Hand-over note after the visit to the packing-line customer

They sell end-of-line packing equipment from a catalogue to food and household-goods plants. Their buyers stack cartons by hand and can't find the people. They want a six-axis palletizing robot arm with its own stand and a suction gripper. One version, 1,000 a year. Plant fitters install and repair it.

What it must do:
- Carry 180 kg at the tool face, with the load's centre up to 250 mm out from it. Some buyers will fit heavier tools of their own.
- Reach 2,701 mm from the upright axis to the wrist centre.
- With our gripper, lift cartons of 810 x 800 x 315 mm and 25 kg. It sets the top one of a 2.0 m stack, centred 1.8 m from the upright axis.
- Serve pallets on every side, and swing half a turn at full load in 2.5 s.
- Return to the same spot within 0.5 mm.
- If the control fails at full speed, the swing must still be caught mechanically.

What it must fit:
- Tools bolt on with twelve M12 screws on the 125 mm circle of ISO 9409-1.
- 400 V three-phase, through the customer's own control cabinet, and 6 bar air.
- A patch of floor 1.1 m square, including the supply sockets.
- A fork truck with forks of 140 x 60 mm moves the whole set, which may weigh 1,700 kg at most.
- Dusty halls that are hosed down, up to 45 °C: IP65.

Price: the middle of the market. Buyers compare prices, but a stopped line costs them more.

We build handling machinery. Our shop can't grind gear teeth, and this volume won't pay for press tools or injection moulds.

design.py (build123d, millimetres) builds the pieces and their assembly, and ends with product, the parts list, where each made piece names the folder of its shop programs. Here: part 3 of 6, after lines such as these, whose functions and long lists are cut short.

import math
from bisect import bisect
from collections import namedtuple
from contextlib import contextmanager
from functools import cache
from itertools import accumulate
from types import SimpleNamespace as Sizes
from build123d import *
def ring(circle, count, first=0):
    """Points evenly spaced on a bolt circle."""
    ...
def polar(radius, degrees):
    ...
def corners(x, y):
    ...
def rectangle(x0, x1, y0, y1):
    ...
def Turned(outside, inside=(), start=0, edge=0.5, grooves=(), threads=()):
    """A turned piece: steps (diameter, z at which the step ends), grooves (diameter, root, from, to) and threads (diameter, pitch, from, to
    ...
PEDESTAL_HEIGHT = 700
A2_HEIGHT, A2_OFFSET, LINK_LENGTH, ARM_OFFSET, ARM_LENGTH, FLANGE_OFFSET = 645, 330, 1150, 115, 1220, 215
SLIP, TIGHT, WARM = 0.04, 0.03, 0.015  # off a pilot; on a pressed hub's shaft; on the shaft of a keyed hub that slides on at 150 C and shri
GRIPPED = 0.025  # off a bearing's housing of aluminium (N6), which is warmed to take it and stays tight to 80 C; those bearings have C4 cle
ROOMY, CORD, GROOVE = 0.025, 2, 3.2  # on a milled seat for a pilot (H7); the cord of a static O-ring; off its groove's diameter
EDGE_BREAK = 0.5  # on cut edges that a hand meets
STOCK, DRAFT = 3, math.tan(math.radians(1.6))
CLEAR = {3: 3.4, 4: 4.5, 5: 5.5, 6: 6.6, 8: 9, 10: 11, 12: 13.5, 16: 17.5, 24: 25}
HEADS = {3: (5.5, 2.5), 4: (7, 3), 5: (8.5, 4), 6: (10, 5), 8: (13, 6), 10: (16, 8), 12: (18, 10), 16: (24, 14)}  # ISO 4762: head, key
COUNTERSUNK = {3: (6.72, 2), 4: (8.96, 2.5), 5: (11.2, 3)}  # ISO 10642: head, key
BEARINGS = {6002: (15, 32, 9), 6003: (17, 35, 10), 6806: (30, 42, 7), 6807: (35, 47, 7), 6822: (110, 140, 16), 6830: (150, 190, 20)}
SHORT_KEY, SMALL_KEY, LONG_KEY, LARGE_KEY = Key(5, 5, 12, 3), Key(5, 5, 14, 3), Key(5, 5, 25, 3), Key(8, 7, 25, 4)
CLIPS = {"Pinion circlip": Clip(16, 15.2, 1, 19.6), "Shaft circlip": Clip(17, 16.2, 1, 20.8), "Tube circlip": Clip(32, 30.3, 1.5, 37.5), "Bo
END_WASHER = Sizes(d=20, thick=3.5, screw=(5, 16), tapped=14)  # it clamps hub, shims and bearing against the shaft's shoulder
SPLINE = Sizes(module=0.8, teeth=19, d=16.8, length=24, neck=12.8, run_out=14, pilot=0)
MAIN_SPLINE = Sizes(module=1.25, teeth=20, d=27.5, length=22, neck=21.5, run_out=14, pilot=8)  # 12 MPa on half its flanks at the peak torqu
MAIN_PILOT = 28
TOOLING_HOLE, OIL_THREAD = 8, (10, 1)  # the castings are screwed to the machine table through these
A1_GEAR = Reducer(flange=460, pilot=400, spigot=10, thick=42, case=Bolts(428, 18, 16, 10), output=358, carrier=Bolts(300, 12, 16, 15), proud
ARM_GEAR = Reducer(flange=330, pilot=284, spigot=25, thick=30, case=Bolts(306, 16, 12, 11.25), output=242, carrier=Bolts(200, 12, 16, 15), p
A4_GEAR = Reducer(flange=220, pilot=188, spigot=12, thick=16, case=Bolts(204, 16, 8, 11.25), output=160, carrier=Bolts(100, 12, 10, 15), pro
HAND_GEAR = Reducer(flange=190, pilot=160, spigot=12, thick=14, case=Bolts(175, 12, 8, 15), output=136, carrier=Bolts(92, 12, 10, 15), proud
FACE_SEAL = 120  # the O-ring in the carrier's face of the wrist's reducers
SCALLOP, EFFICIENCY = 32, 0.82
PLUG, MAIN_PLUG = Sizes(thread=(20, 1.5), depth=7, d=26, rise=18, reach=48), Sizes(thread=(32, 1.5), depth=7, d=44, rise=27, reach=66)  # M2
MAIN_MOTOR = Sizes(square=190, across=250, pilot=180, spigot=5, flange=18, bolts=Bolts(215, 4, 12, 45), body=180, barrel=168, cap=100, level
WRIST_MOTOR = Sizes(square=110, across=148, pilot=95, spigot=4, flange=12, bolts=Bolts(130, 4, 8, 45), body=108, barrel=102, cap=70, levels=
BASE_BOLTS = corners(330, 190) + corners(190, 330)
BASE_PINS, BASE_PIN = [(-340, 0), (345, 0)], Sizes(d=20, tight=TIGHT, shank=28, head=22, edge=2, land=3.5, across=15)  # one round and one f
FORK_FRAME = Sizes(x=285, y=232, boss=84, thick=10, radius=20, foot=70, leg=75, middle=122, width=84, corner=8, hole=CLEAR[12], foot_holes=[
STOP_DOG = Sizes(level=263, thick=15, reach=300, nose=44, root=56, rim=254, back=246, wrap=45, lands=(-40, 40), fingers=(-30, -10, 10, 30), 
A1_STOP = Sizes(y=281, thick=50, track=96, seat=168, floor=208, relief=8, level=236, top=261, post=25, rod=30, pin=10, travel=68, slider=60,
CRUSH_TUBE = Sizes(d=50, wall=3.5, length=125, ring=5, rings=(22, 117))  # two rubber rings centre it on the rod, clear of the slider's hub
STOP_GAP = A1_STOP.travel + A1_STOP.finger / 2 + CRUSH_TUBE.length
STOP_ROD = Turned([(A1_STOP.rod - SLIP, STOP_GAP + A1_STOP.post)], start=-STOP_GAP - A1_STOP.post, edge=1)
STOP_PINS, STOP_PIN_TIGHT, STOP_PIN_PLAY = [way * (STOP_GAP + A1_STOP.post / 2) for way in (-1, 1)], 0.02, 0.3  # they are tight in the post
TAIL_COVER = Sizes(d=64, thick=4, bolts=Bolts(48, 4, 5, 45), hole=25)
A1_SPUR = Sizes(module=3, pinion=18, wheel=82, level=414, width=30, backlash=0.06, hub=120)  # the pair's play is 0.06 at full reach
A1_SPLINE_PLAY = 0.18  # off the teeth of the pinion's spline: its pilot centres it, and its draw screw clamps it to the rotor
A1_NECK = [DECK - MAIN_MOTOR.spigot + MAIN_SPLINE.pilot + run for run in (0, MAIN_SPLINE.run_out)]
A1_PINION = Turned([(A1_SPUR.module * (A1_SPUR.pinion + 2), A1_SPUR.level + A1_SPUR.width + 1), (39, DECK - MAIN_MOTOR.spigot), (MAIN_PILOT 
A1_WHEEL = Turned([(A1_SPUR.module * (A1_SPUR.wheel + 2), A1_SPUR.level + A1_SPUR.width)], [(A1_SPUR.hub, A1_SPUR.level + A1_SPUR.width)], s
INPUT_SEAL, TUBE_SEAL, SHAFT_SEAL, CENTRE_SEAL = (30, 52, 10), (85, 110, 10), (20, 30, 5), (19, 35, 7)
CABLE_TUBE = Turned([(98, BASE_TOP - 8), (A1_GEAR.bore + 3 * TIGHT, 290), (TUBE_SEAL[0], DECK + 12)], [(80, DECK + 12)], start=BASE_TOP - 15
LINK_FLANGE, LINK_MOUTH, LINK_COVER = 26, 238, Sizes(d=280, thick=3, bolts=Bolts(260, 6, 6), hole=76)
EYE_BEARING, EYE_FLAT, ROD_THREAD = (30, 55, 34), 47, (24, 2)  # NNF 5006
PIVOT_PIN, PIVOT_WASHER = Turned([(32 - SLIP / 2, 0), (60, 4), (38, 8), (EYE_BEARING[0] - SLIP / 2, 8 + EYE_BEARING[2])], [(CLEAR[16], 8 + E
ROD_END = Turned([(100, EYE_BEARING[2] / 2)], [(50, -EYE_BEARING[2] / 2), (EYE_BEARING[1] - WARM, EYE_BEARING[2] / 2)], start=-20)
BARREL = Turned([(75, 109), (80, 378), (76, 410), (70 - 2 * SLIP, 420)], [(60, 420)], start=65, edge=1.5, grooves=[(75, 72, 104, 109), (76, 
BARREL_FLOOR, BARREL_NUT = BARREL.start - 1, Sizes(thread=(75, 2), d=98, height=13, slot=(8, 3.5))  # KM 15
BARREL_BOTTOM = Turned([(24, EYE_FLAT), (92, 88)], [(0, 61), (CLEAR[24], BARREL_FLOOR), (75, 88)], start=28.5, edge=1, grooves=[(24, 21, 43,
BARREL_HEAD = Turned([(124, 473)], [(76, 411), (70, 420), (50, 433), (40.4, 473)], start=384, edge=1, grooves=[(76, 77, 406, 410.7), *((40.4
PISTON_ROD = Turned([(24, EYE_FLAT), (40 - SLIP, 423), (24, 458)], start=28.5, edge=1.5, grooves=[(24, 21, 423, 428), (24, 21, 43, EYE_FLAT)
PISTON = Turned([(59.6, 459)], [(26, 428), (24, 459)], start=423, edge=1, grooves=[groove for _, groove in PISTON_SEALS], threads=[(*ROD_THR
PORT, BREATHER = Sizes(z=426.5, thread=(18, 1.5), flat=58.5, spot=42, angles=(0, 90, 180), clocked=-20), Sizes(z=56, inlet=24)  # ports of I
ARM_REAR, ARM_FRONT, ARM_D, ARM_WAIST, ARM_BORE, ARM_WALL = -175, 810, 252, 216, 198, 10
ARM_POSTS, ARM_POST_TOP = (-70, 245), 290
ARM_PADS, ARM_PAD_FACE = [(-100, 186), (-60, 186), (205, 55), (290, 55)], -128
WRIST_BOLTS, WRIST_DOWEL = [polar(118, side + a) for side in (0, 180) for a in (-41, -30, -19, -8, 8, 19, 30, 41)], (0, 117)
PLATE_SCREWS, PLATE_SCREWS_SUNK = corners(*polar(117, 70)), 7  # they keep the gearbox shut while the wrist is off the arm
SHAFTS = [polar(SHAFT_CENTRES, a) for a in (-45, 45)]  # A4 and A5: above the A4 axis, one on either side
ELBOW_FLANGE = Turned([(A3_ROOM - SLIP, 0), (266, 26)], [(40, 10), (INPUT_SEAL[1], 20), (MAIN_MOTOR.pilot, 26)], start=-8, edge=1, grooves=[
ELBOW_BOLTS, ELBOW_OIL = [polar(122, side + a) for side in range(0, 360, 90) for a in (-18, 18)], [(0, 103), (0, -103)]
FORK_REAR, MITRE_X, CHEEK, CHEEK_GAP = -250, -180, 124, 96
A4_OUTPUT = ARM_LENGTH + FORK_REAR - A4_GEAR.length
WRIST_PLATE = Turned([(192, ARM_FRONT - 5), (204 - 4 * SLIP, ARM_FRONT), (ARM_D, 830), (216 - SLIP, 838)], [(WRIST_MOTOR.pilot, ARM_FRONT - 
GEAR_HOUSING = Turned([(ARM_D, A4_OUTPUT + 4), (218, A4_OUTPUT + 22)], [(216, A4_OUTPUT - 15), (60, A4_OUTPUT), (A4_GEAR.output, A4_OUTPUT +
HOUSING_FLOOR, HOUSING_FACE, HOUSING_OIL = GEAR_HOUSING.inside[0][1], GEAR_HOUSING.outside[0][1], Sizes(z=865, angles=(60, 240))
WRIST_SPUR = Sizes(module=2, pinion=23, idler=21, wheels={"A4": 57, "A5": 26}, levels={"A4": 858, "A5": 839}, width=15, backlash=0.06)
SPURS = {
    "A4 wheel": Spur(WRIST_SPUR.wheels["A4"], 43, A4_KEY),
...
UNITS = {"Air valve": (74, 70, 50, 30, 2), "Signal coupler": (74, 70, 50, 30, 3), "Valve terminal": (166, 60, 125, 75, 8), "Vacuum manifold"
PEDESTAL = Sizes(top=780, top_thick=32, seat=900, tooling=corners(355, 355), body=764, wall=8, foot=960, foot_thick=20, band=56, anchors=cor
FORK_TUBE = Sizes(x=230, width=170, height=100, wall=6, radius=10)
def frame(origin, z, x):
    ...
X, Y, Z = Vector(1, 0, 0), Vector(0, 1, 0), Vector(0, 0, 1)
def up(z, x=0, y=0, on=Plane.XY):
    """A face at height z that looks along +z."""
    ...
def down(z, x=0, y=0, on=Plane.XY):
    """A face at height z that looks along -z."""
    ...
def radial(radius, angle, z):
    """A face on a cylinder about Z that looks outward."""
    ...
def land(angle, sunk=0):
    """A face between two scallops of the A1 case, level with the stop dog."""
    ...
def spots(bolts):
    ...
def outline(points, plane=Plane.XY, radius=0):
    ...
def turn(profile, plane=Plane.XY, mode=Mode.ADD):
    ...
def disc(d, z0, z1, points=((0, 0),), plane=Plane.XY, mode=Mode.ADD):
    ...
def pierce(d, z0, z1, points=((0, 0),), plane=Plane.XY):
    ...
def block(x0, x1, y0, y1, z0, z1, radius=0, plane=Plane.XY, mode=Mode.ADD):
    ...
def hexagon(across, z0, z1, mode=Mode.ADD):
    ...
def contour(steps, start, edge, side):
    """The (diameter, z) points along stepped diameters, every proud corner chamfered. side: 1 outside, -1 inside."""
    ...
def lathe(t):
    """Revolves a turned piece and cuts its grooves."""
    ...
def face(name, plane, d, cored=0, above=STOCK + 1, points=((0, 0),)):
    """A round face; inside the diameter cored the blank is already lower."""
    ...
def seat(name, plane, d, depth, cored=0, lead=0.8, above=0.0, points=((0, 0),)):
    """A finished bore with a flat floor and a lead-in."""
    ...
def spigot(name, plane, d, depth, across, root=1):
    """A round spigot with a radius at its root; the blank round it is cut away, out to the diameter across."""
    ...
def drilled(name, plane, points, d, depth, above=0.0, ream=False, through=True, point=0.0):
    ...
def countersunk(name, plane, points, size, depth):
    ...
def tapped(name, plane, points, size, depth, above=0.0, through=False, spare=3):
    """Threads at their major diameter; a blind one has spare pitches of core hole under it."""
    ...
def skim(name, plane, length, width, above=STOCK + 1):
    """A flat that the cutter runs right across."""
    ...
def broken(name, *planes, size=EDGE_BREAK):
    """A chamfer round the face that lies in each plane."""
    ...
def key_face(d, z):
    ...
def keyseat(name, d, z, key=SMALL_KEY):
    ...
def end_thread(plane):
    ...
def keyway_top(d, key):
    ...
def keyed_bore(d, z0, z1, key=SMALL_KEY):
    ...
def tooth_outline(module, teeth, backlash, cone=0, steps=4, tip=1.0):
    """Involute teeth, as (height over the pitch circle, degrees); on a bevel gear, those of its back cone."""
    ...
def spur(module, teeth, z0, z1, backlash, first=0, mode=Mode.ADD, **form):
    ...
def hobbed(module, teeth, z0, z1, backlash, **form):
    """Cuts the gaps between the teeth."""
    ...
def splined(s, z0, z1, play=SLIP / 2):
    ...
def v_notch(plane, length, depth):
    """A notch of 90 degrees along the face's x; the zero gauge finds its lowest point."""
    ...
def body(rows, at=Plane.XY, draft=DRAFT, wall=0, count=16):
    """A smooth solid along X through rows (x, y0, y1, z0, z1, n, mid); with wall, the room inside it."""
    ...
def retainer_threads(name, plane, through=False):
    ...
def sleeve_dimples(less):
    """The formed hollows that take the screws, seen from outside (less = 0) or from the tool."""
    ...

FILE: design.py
def sleeve_inside():
    return body(SLEEVE, draft=2 * DRAFT, wall=SLEEVE_WALL, count=18)


def sleeve_room():
    with BuildPart() as room:
        add(sleeve_inside())
        add(sleeve_dimples(SLEEVE_WALL), mode=Mode.SUBTRACT)
    return room.part


@cache
def make_sleeve_half():
    with BuildPart() as sleeve:
        thicken(sleeve_inside().faces().sort_by(Axis.Z)[-1], SLEEVE_WALL)
        add([dimple & Pos(0, 0, 1.5) * sleeve_inside() for dimple in sleeve_dimples(SLEEVE_WALL)])
        add(sleeve_dimples(0), mode=Mode.SUBTRACT)
        block(SLEEVE[0][0] + 1, SLEEVE[-1][0] - 3, -200, 200, 0.5, 200, mode=Mode.INTERSECT)
        drilled("front screws", up(CHEEK + COVER.pad + SLEEVE_WALL), SLEEVE_SCREWS, CLEAR[5], SLEEVE_WALL)
        drilled("ring screws", up(SLIDE_RING.flat + SLEEVE_WALL, SLIDE_RING.x), ring(2 * SLIDE_RING.screw, 2, 90), CLEAR[4], SLEEVE_WALL)
        seat("notches", down(0), SLEEVE_NOTCH.d, SLEEVE_NOTCH.depth, lead=0, points=SLEEVE_NOTCH.at)
    return sleeve.part


# ================================================================ turned pieces
@cache
def make_barrel():
    with BuildPart() as barrel:
        lathe(BARREL)
    return barrel.part


BREATHER_FACE = radial(BARREL_BOTTOM.outside[1][0] / 2, 0, BREATHER.z)


def make_barrel_bottom():
    with BuildPart() as bottom:
        lathe(BARREL_BOTTOM)
        tapped("breather", BREATHER_FACE, [(0, 0)], OIL_THREAD, 10)
        drilled("air way", BREATHER_FACE, [(0, 0)], 5, 26)
        drilled("air inlet", up(BARREL_FLOOR), [(BREATHER.inlet, 0)], 4, BARREL_FLOOR - BREATHER.z, through=False)
    return bottom.part


def port(angle):
    return radial(PORT.flat, angle, PORT.z)


def make_barrel_head():
    with BuildPart() as head:
        lathe(BARREL_HEAD)
        for angle in PORT.angles:
            face("sealing face", port(angle), PORT.spot)
            tapped("port", port(angle), [(0, 0)], PORT.thread, 13)
            drilled("oil way", port(angle), [(0, 0)], 10, 35)
    return head.part


ROD_END_FLAT = radial(EYE_FLAT, 0, 0)

@cache
def make_rod_end():
    with BuildPart() as eye:
        lathe(ROD_END)
        skim("flat", ROD_END_FLAT, 44, 40)
        tapped("thread", ROD_END_FLAT, [(0, 0)], ROD_THREAD, 23, through=True)
    return eye.part


def make_piston():
    with BuildPart() as piston:
        lathe(PISTON)
    return piston.part


def make_piston_rod():
    with BuildPart() as rod:
        lathe(PISTON_ROD)
    return rod.part


@cache
def make_pivot_pin():
    with BuildPart() as pin:
        lathe(PIVOT_PIN)
    return pin.part


def make_cable_tube():
    with BuildPart() as tube:
        lathe(CABLE_TUBE)
    return tube.part


def make_a1_pinion():
    s = A1_SPUR
    with BuildPart() as teeth:
        spur(s.module, s.pinion, A1_PINION.start - 1, A1_PINION.end + 1, s.backlash, first=180 / s.pinion, tip=1.1)
    with BuildPart() as pinion:
        lathe(A1_PINION)
        add(teeth.part, mode=Mode.INTERSECT)
        splined(MAIN_SPLINE, A1_NECK[1], A1_PINION.end, A1_SPLINE_PLAY)
    return pinion.part


def make_a1_wheel():
    s = A1_SPUR
    with BuildPart() as wheel:
        lathe(A1_WHEEL)
        spur(s.module, s.wheel, s.level - 1, s.level + s.width + 1, s.backlash, mode=Mode.INTERSECT, steps=3, tip=1.1)
        block(0, keyway_top(s.hub, LARGE_KEY), -LARGE_KEY.width / 2, LARGE_KEY.width / 2, s.level, s.level + s.width, mode=Mode.SUBTRACT)
    return wheel.part


def make_elbow_flange():
    top, thick = up(ELBOW_FLANGE.end), ELBOW_FLANGE.end - ELBOW_FLANGE.start
    with BuildPart() as flange:
        lathe(ELBOW_FLANGE)
        drilled("flange screws", top, ELBOW_BOLTS, CLEAR[8], ELBOW_FLANGE.end)
        tapped("motor screws", top, spots(MAIN_MOTOR.bolts), 12, 15)
        tapped("oil holes", top, ELBOW_OIL, OIL_THREAD, thick, through=True)
    return flange.part


def make_wrist_plate():
    front, (_, bore, width) = up(WRIST_PLATE.end), BEARINGS[6003]
    with BuildPart() as plate_:
        lathe(WRIST_PLATE)
        drilled("wrist screws", up(GEAR_HOUSING.start), WRIST_BOLTS, CLEAR[8], GEAR_HOUSING.start - ARM_FRONT)
        drilled("ways for the long shafts", front, SHAFTS, 25, WRIST_PLATE.end - WRIST_PLATE.start)
        seat("bearings of the long shafts", front, bore - GRIPPED, width, cored=25, lead=0.5, points=SHAFTS)
        seat("seals of the long shafts", front.offset(-width), SHAFT_SEAL[1], 8, cored=25, lead=0.5, points=SHAFTS)
        drilled("idler stud", front, [IDLER], IDLER_SEAT, WRIST_PLATE.end - IDLER_STUD.start + 1, ream=True, through=False)
        drilled("dowel", up(GEAR_HOUSING.start), [WRIST_DOWEL], 8, 10, ream=True, through=False)
        tapped("A6 motor screws", down(WRIST_PLATE.start), ring(WRIST_MOTOR.bolts.circle, 4), 8, 16)
        drilled("housing screws", up(GEAR_HOUSING.start), PLATE_SCREWS, CLEAR[6], GEAR_HOUSING.start - ARM_FRONT)
        seat("counterbores", down(ARM_FRONT), 11, PLATE_SCREWS_SUNK, cored=CLEAR[6], lead=0, points=PLATE_SCREWS)
    return plate_.part


def housing_oil_holes():
    return [radial(ARM_D / 2 - 1, angle, HOUSING_OIL.z) for angle in HOUSING_OIL.angles]


def make_gear_housing():
    (_, bore, width), behind = BEARINGS[6002], lambda points: [(x, -y) for x, y in points]
    with BuildPart() as housing:
        lathe(GEAR_HOUSING)
        drilled("wrist screws", up(HOUSING_FACE), WRIST_BOLTS, CLEAR[8], HOUSING_FACE - GEAR_HOUSING.start)
        drilled("A4 carrier screws", up(A4_OUTPUT), spots(A4_GEAR.carrier), CLEAR[10], A4_OUTPUT - HOUSING_FLOOR)
        seat("floating bearings of the long shafts", down(HOUSING_FLOOR), bore + SLIP / 4, width + 0.5, lead=0.5, points=behind(SHAFTS))
        drilled("dowel", down(GEAR_HOUSING.start), behind([WRIST_DOWEL]), 8, 12, ream=True, through=False)
        tapped("plate screws", down(GEAR_HOUSING.start), PLATE_SCREWS, 6, 15)
        for at in housing_oil_holes():
            tapped("oil holes", at, [(0, 0)], OIL_THREAD, 18, above=1, through=True)
        tapped("A4 zero gauge", radial(*GAUGES["A4"]), [(0, 0)], GAUGE_THREAD, 15, through=True)
    return housing.part


@cache
def make_spur_gear(name):
    g = SPURS[name]
    with BuildPart() as gear:
        lathe(g.blank)
        hobbed(WRIST_SPUR.module, g.teeth, 0, WRIST_SPUR.width, WRIST_SPUR.backlash)
        if g.key:
            block(0, keyway_top(g.bore, g.key), -g.key.width / 2, g.key.width / 2, 0, g.blank.end, mode=Mode.SUBTRACT)
    return gear.part


def make_idler_stud():
    with BuildPart() as stud:
        lathe(IDLER_STUD)
    return stud.part


def make_stop_rod():
    with BuildPart() as rod:
        lathe(STOP_ROD)
        drilled("pin holes", radial(A1_STOP.rod / 2, 90, 0), [(z, 0) for z in STOP_PINS], A1_STOP.pin + STOP_PIN_PLAY, A1_STOP.rod)
    return rod.part


@cache
def make_shaft_tube():
    with BuildPart() as tube:
        disc(SHAFT_TUBE.d, SHAFT_TUBE.start, SHAFT_TUBE.end)
        pierce(SHAFT_TUBE.d - 2 * SHAFT_TUBE.wall, SHAFT_TUBE.start, SHAFT_TUBE.end)
    return tube.part


def keyed_shaft(t, *keys, spline=False, screws_=0):
    """screws_: 1 for an end screw in front, 2 for one in each end."""
    with BuildPart() as shaft:
        lathe(t)
        for key in keys:
            keyseat("keyseat", *key)
        for end in (up(t.end), down(t.start))[:screws_]:
            end_thread(end)
        if spline:
            splined(SPLINE, t.start, t.start + SPLINE.length)
    return shaft.part


@cache
def make_rear_stub():
    return keyed_shaft(REAR_STUB, spline=True)


@cache
def make_front_stub():
    return keyed_shaft(FRONT_STUB, *KEYS["front stub"])


def make_a5_tube():
    return keyed_shaft(A5_TUBE, *KEYS["A5 tube"])


def make_a6_shaft():
    return keyed_shaft(A6_SHAFT, *KEYS["A6 shaft"], spline=True, screws_=1)


def make_a5_cross_shaft():
    return keyed_shaft(A5_CROSS, *KEYS["A5 cross shaft"], screws_=2)


@cache
def make_a6_cross_shaft():
    return keyed_shaft(A6_CROSS, *KEYS["A6 cross shaft"], screws_=2)


def make_bearing_disc():
    with BuildPart() as holder:
        lathe(BEARING_DISC)
        drilled("oil ways", up(BEARING_DISC.end), OIL_WAYS.at, OIL_WAYS.d, BEARING_DISC.end - BEARING_DISC.start)
        retainer_threads("Disc retainer", up(BEARING_DISC.end), through=True)
    return holder.part


@cache
def make_cartridge():
    flange = CHEEK - CARTRIDGE.outside[0][1]
    with BuildPart() as cartridge:
        lathe(CARTRIDGE)
        tapped("puller threads", up(CHEEK), PULLER_THREADS, 6, 12)
        countersunk("flange screws", up(CHEEK), spots(CARTRIDGE_BOLTS), CARTRIDGE_BOLTS.size, flange)
        tapped("cover screws", up(CHEEK, -MITRE_X), COVER.rear_screws, 5, flange, through=True)
    return cartridge.part


A5_NOTCH = radial(NOTCHES["A5"], -GAUGES["A5"][1], -GAUGES["A5"][2])
A6_NOTCH = radial(NOTCHES["A6"], GAUGES["A6"][1], SWING_NOSE + GAUGES["A6"][2] - FLANGE_OFFSET)


def make_trunnion():
    with BuildPart() as trunnion:
        lathe(TRUNNION)
        drilled("screw holes", up(TRUNNION.outside[3][1]), spots(TRUNNION_BOLTS), CLEAR[6], TRUNNION.outside[3][1] + SWING_SIDE)
        drilled("notch pin", A5_NOTCH, [(0, 0)], *NOTCH_PIN, ream=True, through=False)
    return trunnion.part


def make_a5_cap():
    with BuildPart() as cap:
        lathe(A5_CAP)
        drilled("screw holes", up(A5_CAP.outside[0][1]), spots(HAND_GEAR.case), CLEAR[8], A5_CAP.outside[0][1] - A5_SEAT)
        retainer_threads("Bearing retainer", up(A5_CAP.end))
    return cap.part


def make_nose_ring():
    with BuildPart() as nose:
        lathe(NOSE_RING)
        drilled("screw holes", up(NOSE_RING.end), spots(HAND_GEAR.case), CLEAR[8], NOSE_RING.end - NOSE_RING.start)
        tapped("A6 zero gauge", radial(*GAUGES["A6"]), [(0, 0)], GAUGE_THREAD, 15, through=True)
    return nose.part


def make_tool_flange():
    with BuildPart() as flange:
        lathe(TOOL_FLANGE)
        drilled("carrier screws", up(0), spots(HAND_GEAR.carrier), CLEAR[10], 18)
        tapped("tool screws", up(0), spots(TOOL_BOLTS), 12, 22, through=True)
        drilled("dowel holes", up(0), TOOL_DOWELS, 8, 18, ream=True)
        drilled("notch pin", A6_NOTCH, [(0, 0)], *NOTCH_PIN, ream=True, through=False)
        seat("counterbores", up(0), 17.5, 11, cored=CLEAR[10], lead=0, points=spots(HAND_GEAR.carrier))
    return flange.part


def make_adapter():
    with BuildPart() as adapter:
        lathe(ADAPTER)
        drilled("flange screws", down(0), spots(TOOL_BOLTS), CLEAR[12], 18)
        drilled("dowel hole", down(0), [(x, -y) for x, y in TOOL_DOWELS[:1]], 8, 18, ream=True)
        tapped("tower screws", up(-TOWER.top), spots(ADAPTER_BOLTS), 10, 22)
    return adapter.part


GUIDE_ENDS = (Plane.XY, down(GUIDE.start + GUIDE.end))


def guide_screws(d, end=Plane.XY):
    return [Plane(end.location * frame((0, way * d / 2, GUIDE.screws), Y * way, Z).location) for way in (-1, 1)]


def make_guide_bush():
    with BuildPart() as bush:
        lathe(GUIDE_BUSH)
        for side in guide_screws(GUIDE_BUSH.outside[0][0]):
            tapped("screw", side, [(0, 0)], 4, 10, through=True)
    return bush.part


# ================================================================ plates, sheet and sections
def plate(x0, x1, width, thick, holes=(), corner=5):
    """A cut plate along x, with (diameter, points) for its holes."""
    with BuildPart() as sheet:
        with BuildSketch():
            with Locations(((x0 + x1) / 2, 0)):
                RectangleRounded(x1 - x0, width, corner) if corner else Rectangle(x1 - x0, width)
            for d, points in holes:
                if points:
                    with Locations(*points):
                        Circle(d / 2, mode=Mode.SUBTRACT)
        extrude(amount=thick)
    return sheet.part


def centred(length, width, thick, holes=(), corner=5):
    return plate(-length / 2, length / 2, width, thick, holes, corner)


def angle_bracket(b):
    outer = b.radius + b.thick
    with BuildPart() as bracket:
        add(plate(-outer, b.foot, b.width, b.thick, [(b.hole, b.foot_holes)], b.corner))
        add(frame((b.thick, 0, 0), -X, Z) * plate(-outer, b.leg, b.width, b.thick, [(b.hole, [(z, y) for y, z in b.leg_holes])], b.corner))
        block(-2 * outer, outer, -b.width, b.width, -2 * outer, outer, mode=Mode.SUBTRACT)
        revolve(outline(rectangle(-b.width / 2, b.width / 2, 0, b.thick), Plane.YZ.offset(outer)), Axis((outer, 0, outer), Y), 90)
    return bracket.part


def make_hose_bracket():
    return angle_bracket(BRACKET)


def make_elbow_bracket():
    return angle_bracket(ELBOW_BRACKET)


def fork_loop():
    """The frame round a truck's fork, flat, about its middle; its height lies along x."""
    f = FORK_FRAME
    with BuildPart() as loop:
        with BuildSketch():
            RectangleRounded(*f.frame[::-1], 22)
            RectangleRounded(*f.window[::-1], 8, mode=Mode.SUBTRACT)
        extrude(amount=f.thick)
    return loop.part


def make_fork_frame():
    f = FORK_FRAME
    with BuildPart() as fork_frame:
        add(angle_bracket(f))
        add(frame((f.thick, 0, f.middle), -X, Z) * fork_loop())
        drilled("screw holes", up(f.thick), f.screws, f.hole, f.thick)
    return fork_frame.part


def make_harness_bracket():
    return angle_bracket(HARNESS_BRACKET)


def make_zero_tab():
    t = ZERO_TAB
    with BuildPart() as tab:
        add(plate(t.start, t.end, t.width, t.thick))
        drilled("screw holes", up(t.thick), t.screws, CLEAR[6], t.thick)
        drilled("dowel holes", up(t.thick), t.dowels, 8, t.thick, ream=True)
        tapped("A1 zero gauge", up(t.thick), [(t.gauge, 0)], GAUGE_THREAD, t.thick, through=True)
    return tab.part


def mirrored(half):
    """An outline that is symmetric about x = 0, from its right half."""
    return half + [(-x, y) for x, y in half[::-1]]


def dog_seats():
    return [radial(STOP_DOG.back, angle, STOP_DOG.thick / 2) for angle in STOP_DOG.lands]


def make_stop_dog():
    """Its four splayed fingers go up into scallops of the A1 case and lock there like a dovetail; the screws only keep it from falling."""
    d, radius = STOP_DOG, A1_GEAR.flange / 2
    with BuildPart() as dog:
        with BuildSketch():
            Circle(d.rim)
            Circle(radius, mode=Mode.SUBTRACT)
            Polygon((0, 0), polar(2 * d.rim, -d.wrap), polar(2 * d.rim, d.wrap), align=None, mode=Mode.INTERSECT)
            with Locations(*(Rot(0, 0, angle) * Pos(d.back, 0) for angle in d.lands)):
                Rectangle(d.rim - d.back + 4, 20, align=(Align.MIN, Align.CENTER), mode=Mode.SUBTRACT)
            with Locations(*(Rot(0, 0, angle) * Pos(d.tips, 0) for angle in d.fingers)):
                RectangleRounded(d.back - d.tips, SCALLOP - 0.6, 2, align=(Align.MIN, Align.CENTER))
            Polygon((d.back, -d.root / 2), (d.reach, -d.nose / 2), (d.reach, d.nose / 2), (d.back, d.root / 2), align=None)
            fillet([v for v in vertices() if d.back < v.X < d.rim], 4)
        extrude(amount=d.thick)
        broken("rim", down(0), up(d.thick))
        for at in dog_seats():
            drilled("screw holes", at, [(0, 0)], CLEAR[8], d.back - radius + 1)
    return dog.part


def along_stop_rod(x):
    """A face across the rod of A1's stop that looks away from its middle."""
    return frame((x, A1_STOP.level, A1_STOP.thick / 2), X if x >= 0 else -X, Y)


def stop_bridge_outline(stock=0):
    """Beyond the slider's track its floor is sunk, to leave room for the tubes' folds."""
    s, low = A1_STOP, A1_STOP.floor - A1_STOP.relief
    return outline(mirrored([(STOP_GAP, s.seat - stock), (STOP_ROD.end, s.seat + 8), (STOP_ROD.end, s.top), (STOP_GAP, s.top), (STOP_GAP, low), (s.track + s.relief, low), (s.track, s.floor)]))


STOP_FLOOR = frame((0, A1_STOP.floor, A1_STOP.thick / 2), Y, X)


def make_stop_bridge():
    s, screws_ = A1_STOP, [(x, 0) for x in A1_STOP.screws]
    with BuildPart() as bridge:
        extrude(stop_bridge_outline(STOCK), s.thick, dir=Z)
        skim("foot", frame((0, s.seat, s.thick / 2), -Y, X), 2 * STOP_ROD.end, s.thick + 4)
        broken("rim", down(0), up(s.thick))
        seat("counterbores", STOP_FLOOR, 26, s.sunk, lead=0, above=1, points=screws_)
        drilled("screw holes", STOP_FLOOR.offset(-s.sunk), screws_, CLEAR[16], s.floor - s.sunk - s.seat)
        for x in (STOP_ROD.start, STOP_ROD.end):
            drilled("rod", along_stop_rod(x), [(0, 0)], s.rod, s.post, ream=True)
        drilled("pins", up(s.thick), [(x, s.level) for x in STOP_PINS], s.pin, s.thick, ream=True)
    return bridge.part


def stop_slider_outline():
    return outline(mirrored([(A1_STOP.slider / 2, y) for y in (A1_STOP.floor + 1, STOP_DOG.level + STOP_DOG.thick + 2)]))


def make_stop_slider():
    """Its finger bears on a crush tube, and its hub goes inside that. Its flat underside keeps it upright over the bridge."""
    s, ends = A1_STOP, [along_stop_rod(way * A1_STOP.slider / 2) for way in (1, -1)]
    with BuildPart() as slider:
        extrude(stop_slider_outline(), s.thick, dir=Z)
        for end in ends:
            spigot("hub", end, s.hub, (s.slider - s.finger) / 2, 3 * s.hub)
        broken("hub", *ends)
        drilled("rod", ends[0], [(0, 0)], s.rod, s.slider, ream=True)
    return slider.part


@cache
def make_crush_tube():
    t = CRUSH_TUBE
    with BuildPart() as tube:
        disc(t.d, 0, t.length)
        pierce(t.d - 2 * t.wall, 0, t.length)
    return tube.part


def make_retainer(name):
    """It holds a bearing's outer ring against the floor of its seat."""
    r = RETAINERS[name]
    with BuildPart() as retainer:
        disc(r.d, 0, r.thick)
        pierce(r.hole, 0, r.thick)
        countersunk("screw holes", up(r.thick), spots(r.bolts), r.bolts.size, r.thick)
    return retainer.part


@cache
def make_roller_plate():
    p = ROLLER_PLATE
    with BuildPart() as plate_:
        extrude(outline(p.outline, radius=4), p.thick, dir=Z)
        drilled("screw holes", up(p.thick), FORK_TOOLING, CLEAR[6], p.thick)
        tapped("roller screw", up(p.thick), [ROLLER_SCREW], 8, p.thick, through=True)
    return plate_.part


def make_tail_cover():
    c = TAIL_COVER
    with BuildPart() as cover:
        disc(c.d, 0, c.thick)
        pierce(CLEAR[5], 0, c.thick, spots(c.bolts))
    return cover.part


def pedestal_top_blank():
    return centred(PEDESTAL.top, PEDESTAL.top, PEDESTAL.top_thick + STOCK, [(480, [(0, 0)])], 10)


def make_pedestal_top():
    p = PEDESTAL
    with BuildPart() as top:
        add(pedestal_top_blank())
        broken("lower rim", down(0))
        broken("upper rim", up(p.top_thick + STOCK), size=STOCK + EDGE_BREAK)
        drilled("tooling holes", up(p.top_thick + STOCK), p.tooling, TOOLING_HOLE, p.top_thick + STOCK)
        face("seat of the base", up(p.top_thick), p.seat, cored=476)
        tapped("foot bolts", up(p.top_thick), BASE_BOLTS, 24, p.top_thick, through=True)
        drilled("locating pins", up(p.top_thick), BASE_PINS, BASE_PIN.d, p.top_thick, ream=True)
    return top.part


def make_pedestal_foot():
    p = PEDESTAL
    with BuildPart() as foot:
        add(centred(p.foot, p.foot, p.foot_thick, [(640, [(0, 0)]), (24, p.anchors)], 30))
        drilled("tooling holes", up(p.foot_thick), p.tooling, TOOLING_HOLE, p.foot_thick)  # inside the walls
        broken("rim", down(0), up(p.foot_thick))
    return foot.part


WALL_HEIGHT = PEDESTAL_HEIGHT - PEDESTAL.top_thick - PEDESTAL.foot_thick


@cache
def make_pedestal_front():
    with BuildPart() as wall:
        add(centred(PEDESTAL.body, WALL_HEIGHT, PEDESTAL.wall, corner=0))
        chamfer(edges().filter_by(Axis.Y).group_by(Axis.Z)[-1], EDGE_BREAK)  # the pedestal's corners; its other edges lie in seams
        for x in (-FORK_TUBE.x, FORK_TUBE.x):
            block(x - FORK_TUBE.width / 2 - 0.5, x + FORK_TUBE.width / 2 + 0.5, WALL_HEIGHT / 2 - FORK_TUBE.height, WALL_HEIGHT, 0, PEDESTAL.wall, mode=Mode.SUBTRACT)
    return wall.part


@cache
def make_pedestal_side():
    return centred(PEDESTAL.body - 2 * PEDESTAL.wall, WALL_HEIGHT, PEDESTAL.wall, corner=0)


@cache
def make_pedestal_band():
    with BuildPart() as band:
        add(plate(-PEDESTAL.body / 2, PEDESTAL.top / 2, PEDESTAL.band, PEDESTAL.wall, corner=0))
        broken("outer rim", up(PEDESTAL.wall))
    return band.part


@cache
def make_fork_tube():
    t, half = FORK_TUBE, PEDESTAL.top / 2
    with BuildPart() as tube:
        with BuildSketch():
            RectangleRounded(t.width, t.height, t.radius)
            RectangleRounded(t.width - 2 * t.wall, t.height - 2 * t.wall, t.radius - t.wall, mode=Mode.SUBTRACT)
        extrude(amount=half, both=True)
        chamfer(faces().filter_by(Plane.XY).edges(), EDGE_BREAK)
    return tube.part


@cache
def make_link_cover():
    c = LINK_COVER
    with BuildPart() as cover:
        disc(c.d, 0, c.thick)
        pierce(c.hole, 0, c.thick)
        pierce(CLEAR[6], 0, c.thick, spots(c.bolts))
    return cover.part


def make_slide_ring_half():
    r = SLIDE_RING
    with BuildPart() as half:
        disc(r.d, 0, r.thick)
        pierce(r.bore, 0, r.thick)
        block(-r.flat, r.flat, 0.5, r.d, 0, r.thick, mode=Mode.INTERSECT)
        for way in (-1, 1):
            tapped("sleeve screw", frame((way * r.flat, r.screw, r.thick / 2), X * way, Y), [(0, 0)], 4, 10, through=True)
    return half.part

def box_section():
    """The outline and the room of the boxes' extrusion."""
    x, y, w, p = BOX.length / 2, BOX.width / 2, BOX.wall, BOX.post
    quarter = [(x - w, y - p), (x - p, y - p), (x - p, y - w)]
    return corners(x, y), [(a * sx, b * sy) for sx, sy in corners(1, 1) for a, b in quarter[::sx * sy]]


def box_frame():
    outside, room = box_section()
    extrude(outline(outside, radius=6), BOX.height, dir=Z)
    extrude(outline(room, radius=3), BOX.height, dir=Z, mode=Mode.SUBTRACT)
    pierce(BOX.way, 0, BOX.height, BOX.screws)


BOX_FRONT, BOX_SIDE = frame((-BOX.length / 2, 0, 0), -X, -Y), frame((0, -BOX.width / 2, 0), -Y, X)


def wall_socket(k):
    _, end, y = WALL_SOCKETS[k]
    return frame((end * BOX.length / 2, y, BOX.height / 2), X * end, Y)


def make_connector_box():
    with BuildPart() as box:
        box_frame()
        for k in range(len(WALL_SOCKETS)):
            tapped("sockets", wall_socket(k), [(0, 0)], PLUG.thread, BOX.wall, through=True)
    return box.part


def make_converter_box():
    with BuildPart() as box:
        box_frame()
        tapped("cable glands", BOX_FRONT, BOX.entries, BOX.gland, BOX.wall, through=True)
        tapped("sockets", BOX_SIDE, BOX.sockets, PLUG.thread, BOX.wall, through=True)
    return box.part


def make_converter_lid():
    return centred(BOX.length, BOX.width, BOX.lid, [(CLEAR[5], BOX.screws)], 6)


def make_connector_panel():
    with BuildPart() as panel:
        add(make_converter_lid())
        for y in PANEL.rows:
            extrude(outline(PANEL.window, up(0, 0, y), 3), BOX.lid, dir=Z, mode=Mode.SUBTRACT)
            tapped("motor socket screws", up(BOX.lid, 0, y), PANEL.screws, 4, BOX.lid, through=True)
    return panel.part


def make_converter_board():
    return centred(BOARD.length, BOARD.width, BOARD.thick, [(3.2, BOARD.holes)], 0)


def make_hose_rail():
    clamps = [(x + u, v) for x in GUIDE.clamps for u, v in CLAMP_SCREWS[1::2]]
    with BuildPart() as rail:
        add(plate(RAIL.start, RAIL.end, RAIL.width, RAIL.thick, [(CLEAR[12], [(x, 0) for x in ARM_POSTS])], 8))
        broken("rim", down(0), up(RAIL.thick))
        drilled("clamp screws", up(RAIL.thick), clamps, CLEAR[8], RAIL.thick)
    return rail.part


def make_guide_tube():
    with BuildPart() as tube:
        disc(GUIDE.d, GUIDE.start, GUIDE.end)
        pierce(GUIDE.d - 2 * GUIDE.wall, GUIDE.start, GUIDE.end)
        for end in GUIDE_ENDS:
            for side in guide_screws(GUIDE.d, end):
                drilled("screw", side, [(0, 0)], CLEAR[4], GUIDE.wall + 1)
    return tube.part


def make_hose_spring():
    with BuildPart() as spring:
        disc(HOSE_SPRING.d, 0, HOSE_SPRING.fitted)
        pierce(HOSE_SPRING.d - 2 * HOSE_SPRING.wire, 0, HOSE_SPRING.fitted)
    return spring.part


def make_media_plate():
    p = MEDIA_PLATE
    with BuildPart() as sheet:
        add(plate(p.start, p.end, p.width, p.thick, [(CLEAR[8], [(x, p.middle - y) for x, y in ARM_PADS[2:]])], 10))
        tapped("unit screws", up(p.thick), [(x + way * p.screw, p.middle) for x in p.units for way in (-1, 1)], 5, p.thick, through=True)
    return sheet.part


TOWER_SCREWS = [(way * (TOWER.length - TOWER.thick) / 2, y) for way in (-1, 1) for y in TOWER.screws]
TOWER_MIDDLE, TOWER_HEIGHT = (TOWER.top + TOWER.bottom) / 2, TOWER.top - TOWER.bottom - 2 * TOWER.thick
TOWER_FEET, VALVE_SCREWS = corners(BEAM_Y, BEAM_Y), [(-75, -150), (75, -150)]


def make_tower_top():
    t, (x, y) = TOWER, TOWER.bracket
    with BuildPart() as top:
        add(centred(t.length + 12, t.width, t.thick, [(60, [(0, 0)])], 10))
        broken("rim", down(0), up(t.thick))
        drilled("side screws", up(t.thick), TOWER_SCREWS, CLEAR[6], t.thick)
        drilled("adapter screws", up(t.thick), spots(ADAPTER_BOLTS), CLEAR[10], t.thick)
        tapped("hose bracket", up(t.thick), [(x + u, y + v) for u, v in BRACKET.foot_holes], 8, t.thick, through=True)
    return top.part


def make_tower_bottom():
    t = TOWER
    with BuildPart() as bottom:
        add(centred(t.length + 12, t.width, t.thick, [(130, [(0, 0)])], 10))
        broken("rim", down(0), up(t.thick))
        drilled("side screws", up(t.thick), TOWER_SCREWS, CLEAR[6], t.thick)
        drilled("beam screws", up(t.thick), TOWER_FEET, CLEAR[8], t.thick)
        tapped("valve terminal", up(t.thick), VALVE_SCREWS, 5, t.thick, through=True)
    return bottom.part


@cache
def make_tower_side():
    t = TOWER
    with BuildPart() as side:
        add(centred(t.width, TOWER_HEIGHT, t.thick, [(110, [(0, 0)])], 0))
        broken("rim", down(0), up(t.thick))
        for way in (-1, 1):
            tapped("edge screws", frame((0, way * TOWER_HEIGHT / 2, t.thick / 2), Y * way, X), [(x, 0) for x in t.screws], 6, 16)
        tapped("ejector and filter", up(t.thick), [(way * y, z - TOWER_MIDDLE) for y, z in t.fittings for way in (-1, 1)], t.stud, t.thick, through=True)
    return side.part


@cache
def make_end_plate():
    p, screw = END_PLATE, UNITS["Distance sensor"][3]
    with BuildPart() as end:
        add(centred(p.length, p.height, p.thick, [(CLEAR[8], [(-BEAM_Y, 0), (BEAM_Y, 0)])], 10))
        tapped("sensor screws", up(p.thick), [(0, -screw), (0, screw)], 5, p.thick, through=True)
    return end.part


def profile_outline(height):
    """A T-slot section with a slot in the middle of each side."""
    p, points = PROFILE, []
    half = [(p.slot / 2, 0), (p.slot / 2, p.lip), (p.room / 2, p.lip), (p.room / 2, p.lip + 2.5), (p.slot / 2 + 0.5, p.floor)]
    slot = [(-u, v) for u, v in half] + half[::-1]
    for k in range(4):
        out, along = (p.side / 2, height / 2)[::1 if k % 2 == 0 else -1]
        c, s = round(math.cos(k * math.pi / 2)), round(math.sin(k * math.pi / 2))
        points += [(c * (out - v) - s * u, s * (out - v) + c * u) for u, v in [(2 - along, 0), *slot, (along - 2, 0)]]
    return points


def profile(length, height, crossings, open_ends=True):
    with BuildPart() as bar:
        extrude(outline(profile_outline(height)), length / 2, both=True)
        if open_ends:
            broken("ends", down(-length / 2), up(length / 2))
        pierce(PROFILE.core, -length / 2, length / 2)
        if crossings:
            drilled("joint screws", frame((0, height / 2 - PROFILE.floor, 0), Y, Z), [(z, 0) for z in crossings], 8.2, height - 2 * PROFILE.floor)
    return bar.part


@cache
def make_main_beam():
    with BuildPart() as bar:
        add(profile(BEAM_LENGTH, PROFILE.side, (-CROSS_X, CROSS_X), open_ends=False))
        for end in (up(BEAM_LENGTH / 2), down(-BEAM_LENGTH / 2)):
            tapped("end screws", end, [(0, 0)], 8, 18)
    return bar.part


@cache
def make_cross_beam():
    return profile(CROSS_LENGTH, PROFILE.side, CUP_RAIL_Y)


@cache
def make_cup_rail():
    return profile(CUP_RAIL_LENGTH, CUP_RAIL_HEIGHT, ())


@cache
def make_cup_holder():
    h = CUP_HOLDER
    with BuildPart() as holder:
        extrude(outline([(0, 0), (h.leg, 0), (h.leg, h.wall), (h.wall, h.wall), (h.wall, h.leg), (0, h.leg)]), h.length / 2, both=True)
        drilled("rail screws", frame((h.wall, CUP_RAIL_HEIGHT / 2 + h.wall, 0), X, Z), [(z, 0) for z in h.screws], CLEAR[8], h.wall)
        tapped("cup stems", frame((h.out, h.wall, 0), Y, Z), [(z, 0) for z in h.cups], h.thread, h.wall, through=True)
    return holder.part


# ================================================================ bought reducers: pin ring, two lobed discs, three crankshafts with planets, carrier, main bearings, seal
DOG_LANDS = [angle for angle in range(-180, 180, 360 // A1_GEAR.case.count) if angle not in (ZERO_TAB.land, DRAIN_LAND)]
TAB_FACE, DRAIN_FACE = land(ZERO_TAB.land, ZERO_TAB.sunk), land(DRAIN_LAND, 1)


def reducer_case(r):
    pins = r.bearing - r.section
    steps = [(r.pilot - SLIP, 0), (r.flange, r.rim)] if r is A1_GEAR else [(r.pilot - SLIP, 0), (r.flange, r.thick), (r.pilot - SLIP, r.rim)]
    with BuildPart() as case:
        lathe(Turned(steps, [(r.bearing + 4, r.hold - 2), (r.bearing, r.discs), (pins, r.shaft), (r.bearing, r.rim)], start=-r.spigot, edge=0.8, grooves=[(r.pilot, r.pilot - GROOVE, 2 - r.spigot, 5 - r.spigot)]))
        disc(r.pin, r.discs + 1, r.shaft - 1, ring(pins, r.pins))
        pierce(CLEAR[r.case.size], 0, r.thick, spots(r.case))
        if r is ARM_GEAR:
            v_notch(radial(r.pilot / 2, 0, r.rim - 18), 36, 2)
        if r is A4_GEAR:
            v_notch(radial(r.pilot / 2, -GAUGES["A4"][1], r.rim - 8), 16, 2)
        if r is A1_GEAR:
            with BuildSketch(up(r.thick)) as scallops:
                with PolarLocations(r.flange / 2, r.case.count, r.case.first):
                    SlotCenterToCenter(r.flange - r.case.circle, SCALLOP)
            extrude(scallops.sketch, r.rim, mode=Mode.SUBTRACT)
            add([Solid.make_cylinder(4, 18, land(angle, 17)) for angle in DOG_LANDS], mode=Mode.SUBTRACT)
            block(ZERO_TAB.start - 2, ZERO_TAB.end, -30, 30, 0, 5, plane=TAB_FACE, mode=Mode.SUBTRACT)
            pierce(6, -14, 0, ZERO_TAB.screws, TAB_FACE)
            pierce(DIAMOND_PIN.d, -DIAMOND_PIN.shank, 0, ZERO_TAB.dowels, TAB_FACE)
            for d, z0, z1 in ((18, 0, 2), (OIL_THREAD[0], -12, 0), (6, -40, 0)):  # the oil drains just above the output seal
                pierce(d, z0, z1, plane=DRAIN_FACE)
    return case.part


def crank_end(r):
    return r.shaft + round(0.7 * r.bearing_width)


def input_journal(r):
    return {A1_GEAR.bore: 104, A4_GEAR.bore: A4_GEAR.bore}.get(r.bore, round(0.6 * r.module * r.sun))


def reducer_carrier(r):
    cranks = ring(r.crank_circle, 3)
    with BuildPart() as carrier:
        lathe(Turned([(r.output, r.hold), (r.journal - SLIP, r.discs)], start=r.hold - 2, edge=0.3))
        lathe(Turned([(r.journal - SLIP, r.shaft + r.bearing_width), (r.output - SLIP, r.length)], start=r.shaft, edge=0.8))
        disc(r.window - 2 * r.throw - 1, r.discs, r.shaft, ring(r.crank_circle, 3, 60))
        pierce(r.window / 2, r.hold - 2, crank_end(r), cranks)
        pierce(input_journal(r), r.hold - 2, r.discs)
        pierce(r.carrier.size, crank_end(r) + 2, r.length, spots(r.carrier))
        if r in (A4_GEAR, HAND_GEAR):
            turn(rectangle(FACE_SEAL - 2.7, FACE_SEAL + 2.7, r.length - GROOVE / 2, r.length), mode=Mode.SUBTRACT)
        if r.bore:
            pierce(r.bore, r.discs, r.length)
    return carrier.part


def reducer_disc(r):
    radius, n, points = (r.bearing - r.section) / 2, r.pins, []
    for k in range(10 * (n - 1)):
        t = 2 * math.pi * k / (10 * (n - 1))
        path = Vector(radius * math.cos(t) - r.throw * math.cos(n * t), radius * math.sin(t) - r.throw * math.sin(n * t))
        normal = Vector(radius * math.cos(t) - r.throw * n * math.cos(n * t), radius * math.sin(t) - r.throw * n * math.sin(n * t)).normalized()
        points.append(path - normal * (r.pin / 2 + 0.2))
    with BuildPart() as lobed:
        lobes = [Edge.make_spline((points + points[:1])[k:k + 11]) for k in range(0, len(points), 10)]
        extrude(Face(Wire(lobes)), r.disc_width, dir=Z)
        pierce(r.window, 0, r.disc_width, ring(r.crank_circle, 6))
        pierce(r.bore + 4 * r.throw + 2 if r.bore else r.window, 0, r.disc_width)
    return lobed.part


def reducer_crank(r):
    with BuildPart() as crank:
        spur(r.module, r.planet, 0.5 - r.spigot, r.hold - 2.5, 0.2 * r.module, 180 + 180 / r.planet, steps=1, tip=0.6)
        disc(r.window / 2 - SLIP, r.hold - 2.5, crank_end(r) - 0.3)
        for k, way in enumerate((1, -1)):
            low = r.discs + 0.5 + k * (r.disc_width + 1)
            disc(r.window - 0.08, low, low + r.disc_width, [(way * r.throw, 0)])
    return crank.part


def reducer_input(r, axis):
    """The sun gear on its shaft: splined for its motor, keyed and tapped for a hub, or hollow and with its key."""
    shaft = INPUTS[axis]
    with BuildPart() as sun:
        spur(r.module, r.sun, 0.5 - r.spigot, r.hold - 2.5, 0.2 * r.module, steps=2)
        disc(input_journal(r) - 2 * SLIP, r.hold - 2.5, r.discs - 1)
        lathe(shaft)
        if r is ARM_GEAR:
            splined(MAIN_SPLINE, shaft.start, shaft.outside[0][1])
        elif r.bore:
            d, z, key = INPUT_KEYS[axis]
            pierce(INPUT_BORES[axis], min(shaft.start, -r.spigot), max(shaft.end, r.discs))
            add(key_face(d, z) * make_key(key))
        else:
            keyseat("keyseat", *INPUT_KEYS[axis])
            end_thread(down(shaft.start))
    return sun.part


def reducer_bearing(r):
    d, big, w = r.journal, r.bearing, r.bearing_width
    with BuildPart() as bearing:
        turn([(d, 0), (d + 8, 0), (d + 8, 2), (big - 6, 2), (big - 6, 0), (big, 0), (big, w), (big - 6, w), (big - 6, w - 2), (d + 8, w - 2), (d + 8, w), (d, w)])
    return bearing.part


@cache
def make_lip_seal(d, big, width, grip=0.6):
    """The free lip is grip smaller than its shaft."""
    with BuildPart() as seal:
        turn([(d + 2, 0), (big - 0.6, 0), (big, 0.3), (big, width), (big - 3, width), (big - 3, 1.5), (d + 4, 1.5), (d + 3, width - 1), (d - grip, width - 1), (d - grip, width - 2.5)])
    return seal.part


def reducer_seal(r):
    return make_lip_seal(r.output - SLIP, r.bearing, r.seal_width, 0.12 * (r.bearing - r.output))


# ================================================================ bought servo motors: housing, stator, rotor, bearings, brake, resolver
def socket_face(m, k):
    return radial(m.barrel / 2 + 4, *m.plugs[k][:2])


def motor_levels(m):
    """Where the stator's room and the brake's room begin and end."""
    return m.levels[0] + m.bearing[1], -m.bearing[1] - 6, m.levels[1] + 6, m.levels[0] - 3


def motor_housing(m):
    (body_end, barrel_end, end), (s0, s1, b0, b1), half = m.levels, motor_levels(m), m.square / 2
    with BuildPart() as housing:
        block(-half, half, -half, half, -m.flange, 0)
        block(-m.body / 2, m.body / 2, -m.body / 2, m.body / 2, body_end, -m.flange, m.body / 5)
        disc(m.across, end, 0, mode=Mode.INTERSECT)
        turn([(0, end), (m.cap - 12, end), (m.cap, end + 6), (m.cap, barrel_end), (m.barrel - 14, barrel_end), (m.barrel, barrel_end + 7), (m.barrel, body_end), (0, body_end)])
        lathe(Turned([(m.pilot - SLIP, m.spigot)], grooves=[(m.pilot, m.pilot - 2.5, 0.8, 2.8)]))
        pierce(CLEAR[m.bolts.size], -m.flange, 0, spots(m.bolts))
        pierce(HEADS[m.bolts.size][0] + 8, body_end, -m.flange, spots(m.bolts))
        for k, (*_, plug) in enumerate(m.plugs):
            disc(plug.d, -10, 0, plane=socket_face(m, k))
            pierce(plug.thread[0], -plug.depth - 1, 0, plane=socket_face(m, k))
        rooms = [(m.cap - 14, b0), (m.barrel - 20, b1), (m.shaft + 12, body_end), (m.bearing[0], s0), (m.stator[0], s1), (m.bearing[0], 0), (m.shaft + 0.4, m.spigot)]
        turn([(0, end + 6), *contour(rooms, end + 6, 0, -1), (0, m.spigot)], mode=Mode.SUBTRACT)
    return housing.part


def motor_stator(m):
    (big, d), (s0, s1, _, _) = m.stator, motor_levels(m)
    head = round(big / 8)
    with BuildPart() as stator:
        lathe(Turned([(big - 12, s0 + head), (big, s1 - head), (big - 12, s1 - 2)], [(d + 8, s0 + head), (d, s1 - head), (d + 8, s1 - 2)], start=s0 + 2, edge=1))
    return stator.part


def motor_rotor(m):
    (s0, s1, b0, b1), s, floor = motor_levels(m), m.spline, m.spigot - m.socket
    head = round(m.stator[0] / 8)
    steps = [(m.shaft, b0 - 2), (m.shaft - 5, b1 - 12), (m.barrel - 44, b1 - 8), (m.shaft - SLIP, s0), (m.shaft + 6, s0 + head), (m.stator[1] - 1.5, s1 - head), (m.shaft + 6, -m.bearing[1]), (m.shaft - SLIP, m.spigot)]
    with BuildPart() as rotor:
        lathe(Turned(steps, start=m.levels[2] + 8, edge=0.3))
        spur(s.module, s.teeth, floor, m.spigot, -SLIP / 2, mode=Mode.SUBTRACT, tip=1.1)
        pierce(s.module * (s.teeth - 2), floor, m.spigot)
        if m is MAIN_MOTOR:
            pierce(MAIN_PILOT, m.spigot - s.pilot - 1, m.spigot)
            pierce(m.draw_screw, floor - 2 * m.draw_screw, floor)
    return rotor.part


def motor_bearing(m):
    with BuildPart() as bearing:
        lathe(Turned([m.bearing], [(m.shaft, m.bearing[1])]))
    return bearing.part


def motor_brake(m):
    _, _, b0, b1 = motor_levels(m)
    with BuildPart() as brake:
        lathe(Turned([(m.barrel - 20, b1)], [(m.shaft + 8, b1 - 12.2), (m.barrel - 40, b1 - 7.8), (m.shaft + 8, b1)], start=b0, edge=0.3))
    return brake.part


def motor_resolver(m):
    end = motor_levels(m)[2] - 2
    with BuildPart() as resolver:
        lathe(Turned([(m.cap - 14, end)], [(m.shaft + 1, end)], start=m.levels[2] + 6))
    return resolver.part


@cache
def make_o_ring(inner, outer, cord):
    """An O-ring with its free cord, between the two diameters that squeeze it."""
    with BuildPart() as seal:
        Torus((inner + outer) / 4, cord / 2)
    return seal.part


def static_o_ring(bore):
    return make_o_ring(bore - GROOVE, bore, CORD)


def make_plug(p):
    back, waist = -p.d / 2 - 1, p.reach - 18
    with BuildPart() as plug:
        lathe(Turned([(p.thread[0], 0), (p.d - 2, p.rise)], start=-p.depth))
        turn([(0, back), (p.d - 6, back), (p.d, back + 3), (p.d, waist), (p.d - 5, waist + 2), (p.d - 7, p.reach), (0, p.reach)], frame((0, 0, p.rise), X, Z))
    return plug.part


# ================================================================ standard parts
@cache
def make_screw(size, length):
    head, key = HEADS[size]
    tip = min(0.6, 0.12 * size)
    with BuildPart() as screw:
        turn([(0, -length), (size - 2 * tip, -length), (size, tip - length), (size, 0), (head, 0), (head, 0.9 * size), (0.88 * head, size), (0, size)])
        hexagon(key, 0.45 * size, size, Mode.SUBTRACT)
    return screw.part


@cache
def make_countersunk_screw(size, length):
    (head, key), tip = COUNTERSUNK[size], 0.1 * size
    with BuildPart() as screw:
        turn([(0, -length), (size - 2 * tip, -length), (size, tip - length), (size, (size - head) / 2), (head, 0), (0, 0)])
        hexagon(key, -0.38 * size, 0, Mode.SUBTRACT)
    return screw.part


@cache
def make_end_washer():
    w = END_WASHER
    with BuildPart() as washer:
        lathe(Turned([(w.d, w.thick)]))
        countersunk("screw hole", up(w.thick), [(0, 0)], w.screw[0], w.thick)
    return washer.part


def make_circlip(name):
    c = CLIPS[name]
    with BuildPart() as clip:
        turn(rectangle(c.root, c.back, 0, c.thick))
        block(-c.d, 0, -1.5, 1.5, 0, c.thick, mode=Mode.SUBTRACT)
    return clip.part


def make_shim(name):
    d, big, thick = SHIMS[name]
    return make_bush(d + 0.1, big, thick, 0)


def make_sleeve(name):
    d, big, length = SLEEVES[name]
    return make_bush(d + SLIP, big - SLIP, length, 0.2)


@cache
def make_foot_bolt():
    with BuildPart() as bolt:
        hexagon(36, 0, 15)
        turn([(0, 0), (36, 0), (42, 2.3), (42, 12.7), (36, 15), (0, 15)], mode=Mode.INTERSECT)
        turn([(0, -70), (22.8, -70), (24, -69.4), (24, 0), (0, 0)])
    return bolt.part


@cache
def make_bush(d, big, width, edge=0.3):
    """A washer, needle bush or collar; with d = 0, a pin."""
    with BuildPart() as bush:
        lathe(Turned([(big, width)], [(d, width)] if d else (), edge=edge))
    return bush.part


def make_locating_pin(p):
    """Its shank is pressed in, and its head is a slip fit."""
    with BuildPart() as pin:
        lathe(Turned([(p.d + p.tight, 0), (p.d - SLIP, p.head)], start=-p.shank, edge=p.edge))
    return pin.part


def make_diamond_pin(p):
    """Its head is relieved but for two lands, which lie along x."""
    side = math.sqrt(p.d**2 - p.land**2) / 2
    with BuildPart() as pin:
        add(make_locating_pin(p))
        for way in (-1, 1):
            relief = [(0, p.across / 2), *mirrored([(side, p.land / 2), (p.d, p.land / 2), (p.d, p.d)])]
            extrude(outline([(x, way * y) for x, y in relief]), p.head, dir=Z, mode=Mode.SUBTRACT)
    return pin.part


def bearing_ring(number, outer):
    """The outer ring with its track and seals, or the inner ring with its balls."""
    d, big, width = BEARINGS[number]
    circle, ball = (d + big) / 2, round(0.27 * (big - d), 1)
    land = circle + (0.6 if outer else -0.6) * ball
    with BuildPart() as race:
        if outer:
            lip = circle - 0.6 * ball + 0.2
            lathe(Turned([(big, width)], [(land, 0.4), (lip, 1), (land, width - 1), (lip, width - 0.4), (land, width)], edge=0.2))
            with Locations((0, 0, width / 2)):
                Torus(circle / 2, ball / 2 + 0.02, mode=Mode.SUBTRACT)
        else:
            lathe(Turned([(land, width)], [(d, width)], edge=0.3))
            add([Solid.make_sphere(ball / 2, frame((x, y, width / 2), (x, y, 0), Z)) for x, y in ring(circle, int(1.7 * circle / ball), 5)])
    return race.part


@cache
def make_key(key):
    with BuildPart() as feather:
        with BuildSketch(up(-key.sunk)):
            SlotOverall(key.length, key.width - 0.02)
        extrude(amount=key.height)
    return feather.part


def make_mitre_gear(g, bore):
    m, heel = g.module, g.module * g.teeth / math.sqrt(2)
    toe = 1 - g.face / heel
    on_cone = lambda h, f: ((heel + h) * f * math.sqrt(2), (heel - h) * f / math.sqrt(2))
    star = [polar((heel + h) / (heel - h), a) for h, a in tooth_outline(m, g.teeth, 0.12 * m, cone=45, steps=3, tip=1.1)]
    toe_root, heel_root = on_cone(-2 * m, toe), on_cone(-2.5 * m, 1)
    with BuildPart() as gear:
        turn([(0, g.front), (g.boss, g.front), (g.boss, toe_root[1]), toe_root, on_cone(m, toe), on_cone(m, 1), heel_root, (g.hub, heel_root[1]), (g.hub, g.back), (0, g.back)])
        add(Solid.make_loft([Wire.make_polygon([(x * z, y * z, z) for x, y in star]) for z in (g.front / 2, g.back + 1)], ruled=True), mode=Mode.INTERSECT)
        keyed_bore(bore, g.front, g.back)
    return gear.part


PULLEY_D = BELT.teeth * BELT.pitch / math.pi - BELT.pitch_line


def make_pulley(flange):
    """It has one flange, at this height, and its mate the other, so that the slack belt comes off from the side."""
    start, end = (z - BELT.level for z in (PULLEY_HUB.start, PULLEY_HUB.end))
    with BuildPart() as pulley:
        lathe(Turned([(PULLEY_HUB.d, 0), (PULLEY_D, BELT.pulley)], start=start))
        pierce(3, 0, BELT.pulley, ring(PULLEY_D - 1, BELT.teeth, 180 / BELT.teeth))
        disc(PULLEY_D + 6, flange, flange + BELT.flange)
        pierce(END_WASHER.d + 2, end, BELT.pulley)
        keyed_bore(15, start, end)
    return pulley.part


@cache
def make_belt():
    roller, rear, front = Vector(ROLLER.at), Vector(MITRE_X, 0), Vector(0, 0)
    reach = (PULLEY_D + ROLLER.d) / 2 + BELT.thick
    a, b = (Vector(polar(1, X.get_angle(roller - centre) + way * math.degrees(math.acos(reach / (roller - centre).length)))) for centre, way in ((rear, 1), (front, -1)))
    with BuildPart() as belt:
        for grow, mode in ((BELT.thick, Mode.ADD), (0.02, Mode.SUBTRACT)):
            r = PULLEY_D / 2 + grow
            with BuildSketch(up((BELT.pulley - BELT.width) / 2)) as run:
                with BuildLine():
                    ThreePointArc(rear + a * r, rear - X * r, rear - Y * r)
                    Line(rear - Y * r, front - Y * r)
                    ThreePointArc(front - Y * r, front + X * r, front + b * r)
                    Line(front + b * r, roller - b * (reach - r))
                    ThreePointArc(*(roller - way * (reach - r) for way in (b, Y, a)))
                    Line(roller - a * (reach - r), rear + a * r)
                make_face()
            extrude(run.sketch, BELT.width, dir=Z, mode=mode)
    return belt.part


@cache
def make_belt_roller():
    r = ROLLER
    with BuildPart() as roller:
        lathe(Turned([(24, 1), (r.d, r.height - 1), (28, r.height)], edge=0.3))
        pierce(CLEAR[8], 0, r.seat, [(-r.throw, 0)])
        pierce(14, r.seat, r.height, [(-r.throw, 0)])
        extrude(outline(ring(6, 6), up(r.height, 2 * r.throw)), -5, dir=Z, mode=Mode.SUBTRACT)
    return roller.part


def eye_bearing_ring(outer):
    """The outer ring with its middle rib and seals, or the inner ring with its two rows of rollers."""
    (d, big, width), track, roller, rib, row = EYE_BEARING, 36, 6, 1.5, 13
    with BuildPart() as race:
        if outer:
            half = [(track + 7, rib), (track + 2 * roller + 0.02, row + 1), (track + 4.4, width / 2 - 1), (track + 2 * roller, width / 2)]
            lathe(Turned([(big, width / 2)], [(half[k][0], -half[k - 1][1]) for k in (3, 2, 1)] + half, start=-width / 2, edge=0.3))
        else:
            lathe(Turned([(track + 4, -row), (track + 0.4, row), (track + 4, width / 2)], [(d, width / 2)], start=-width / 2, edge=0.3))
            for z0, z1 in ((-row, -rib - 0.03), (rib + 0.03, row)):
                disc(roller, z0, z1, ring(track + roller, 21, 5))
    return race.part
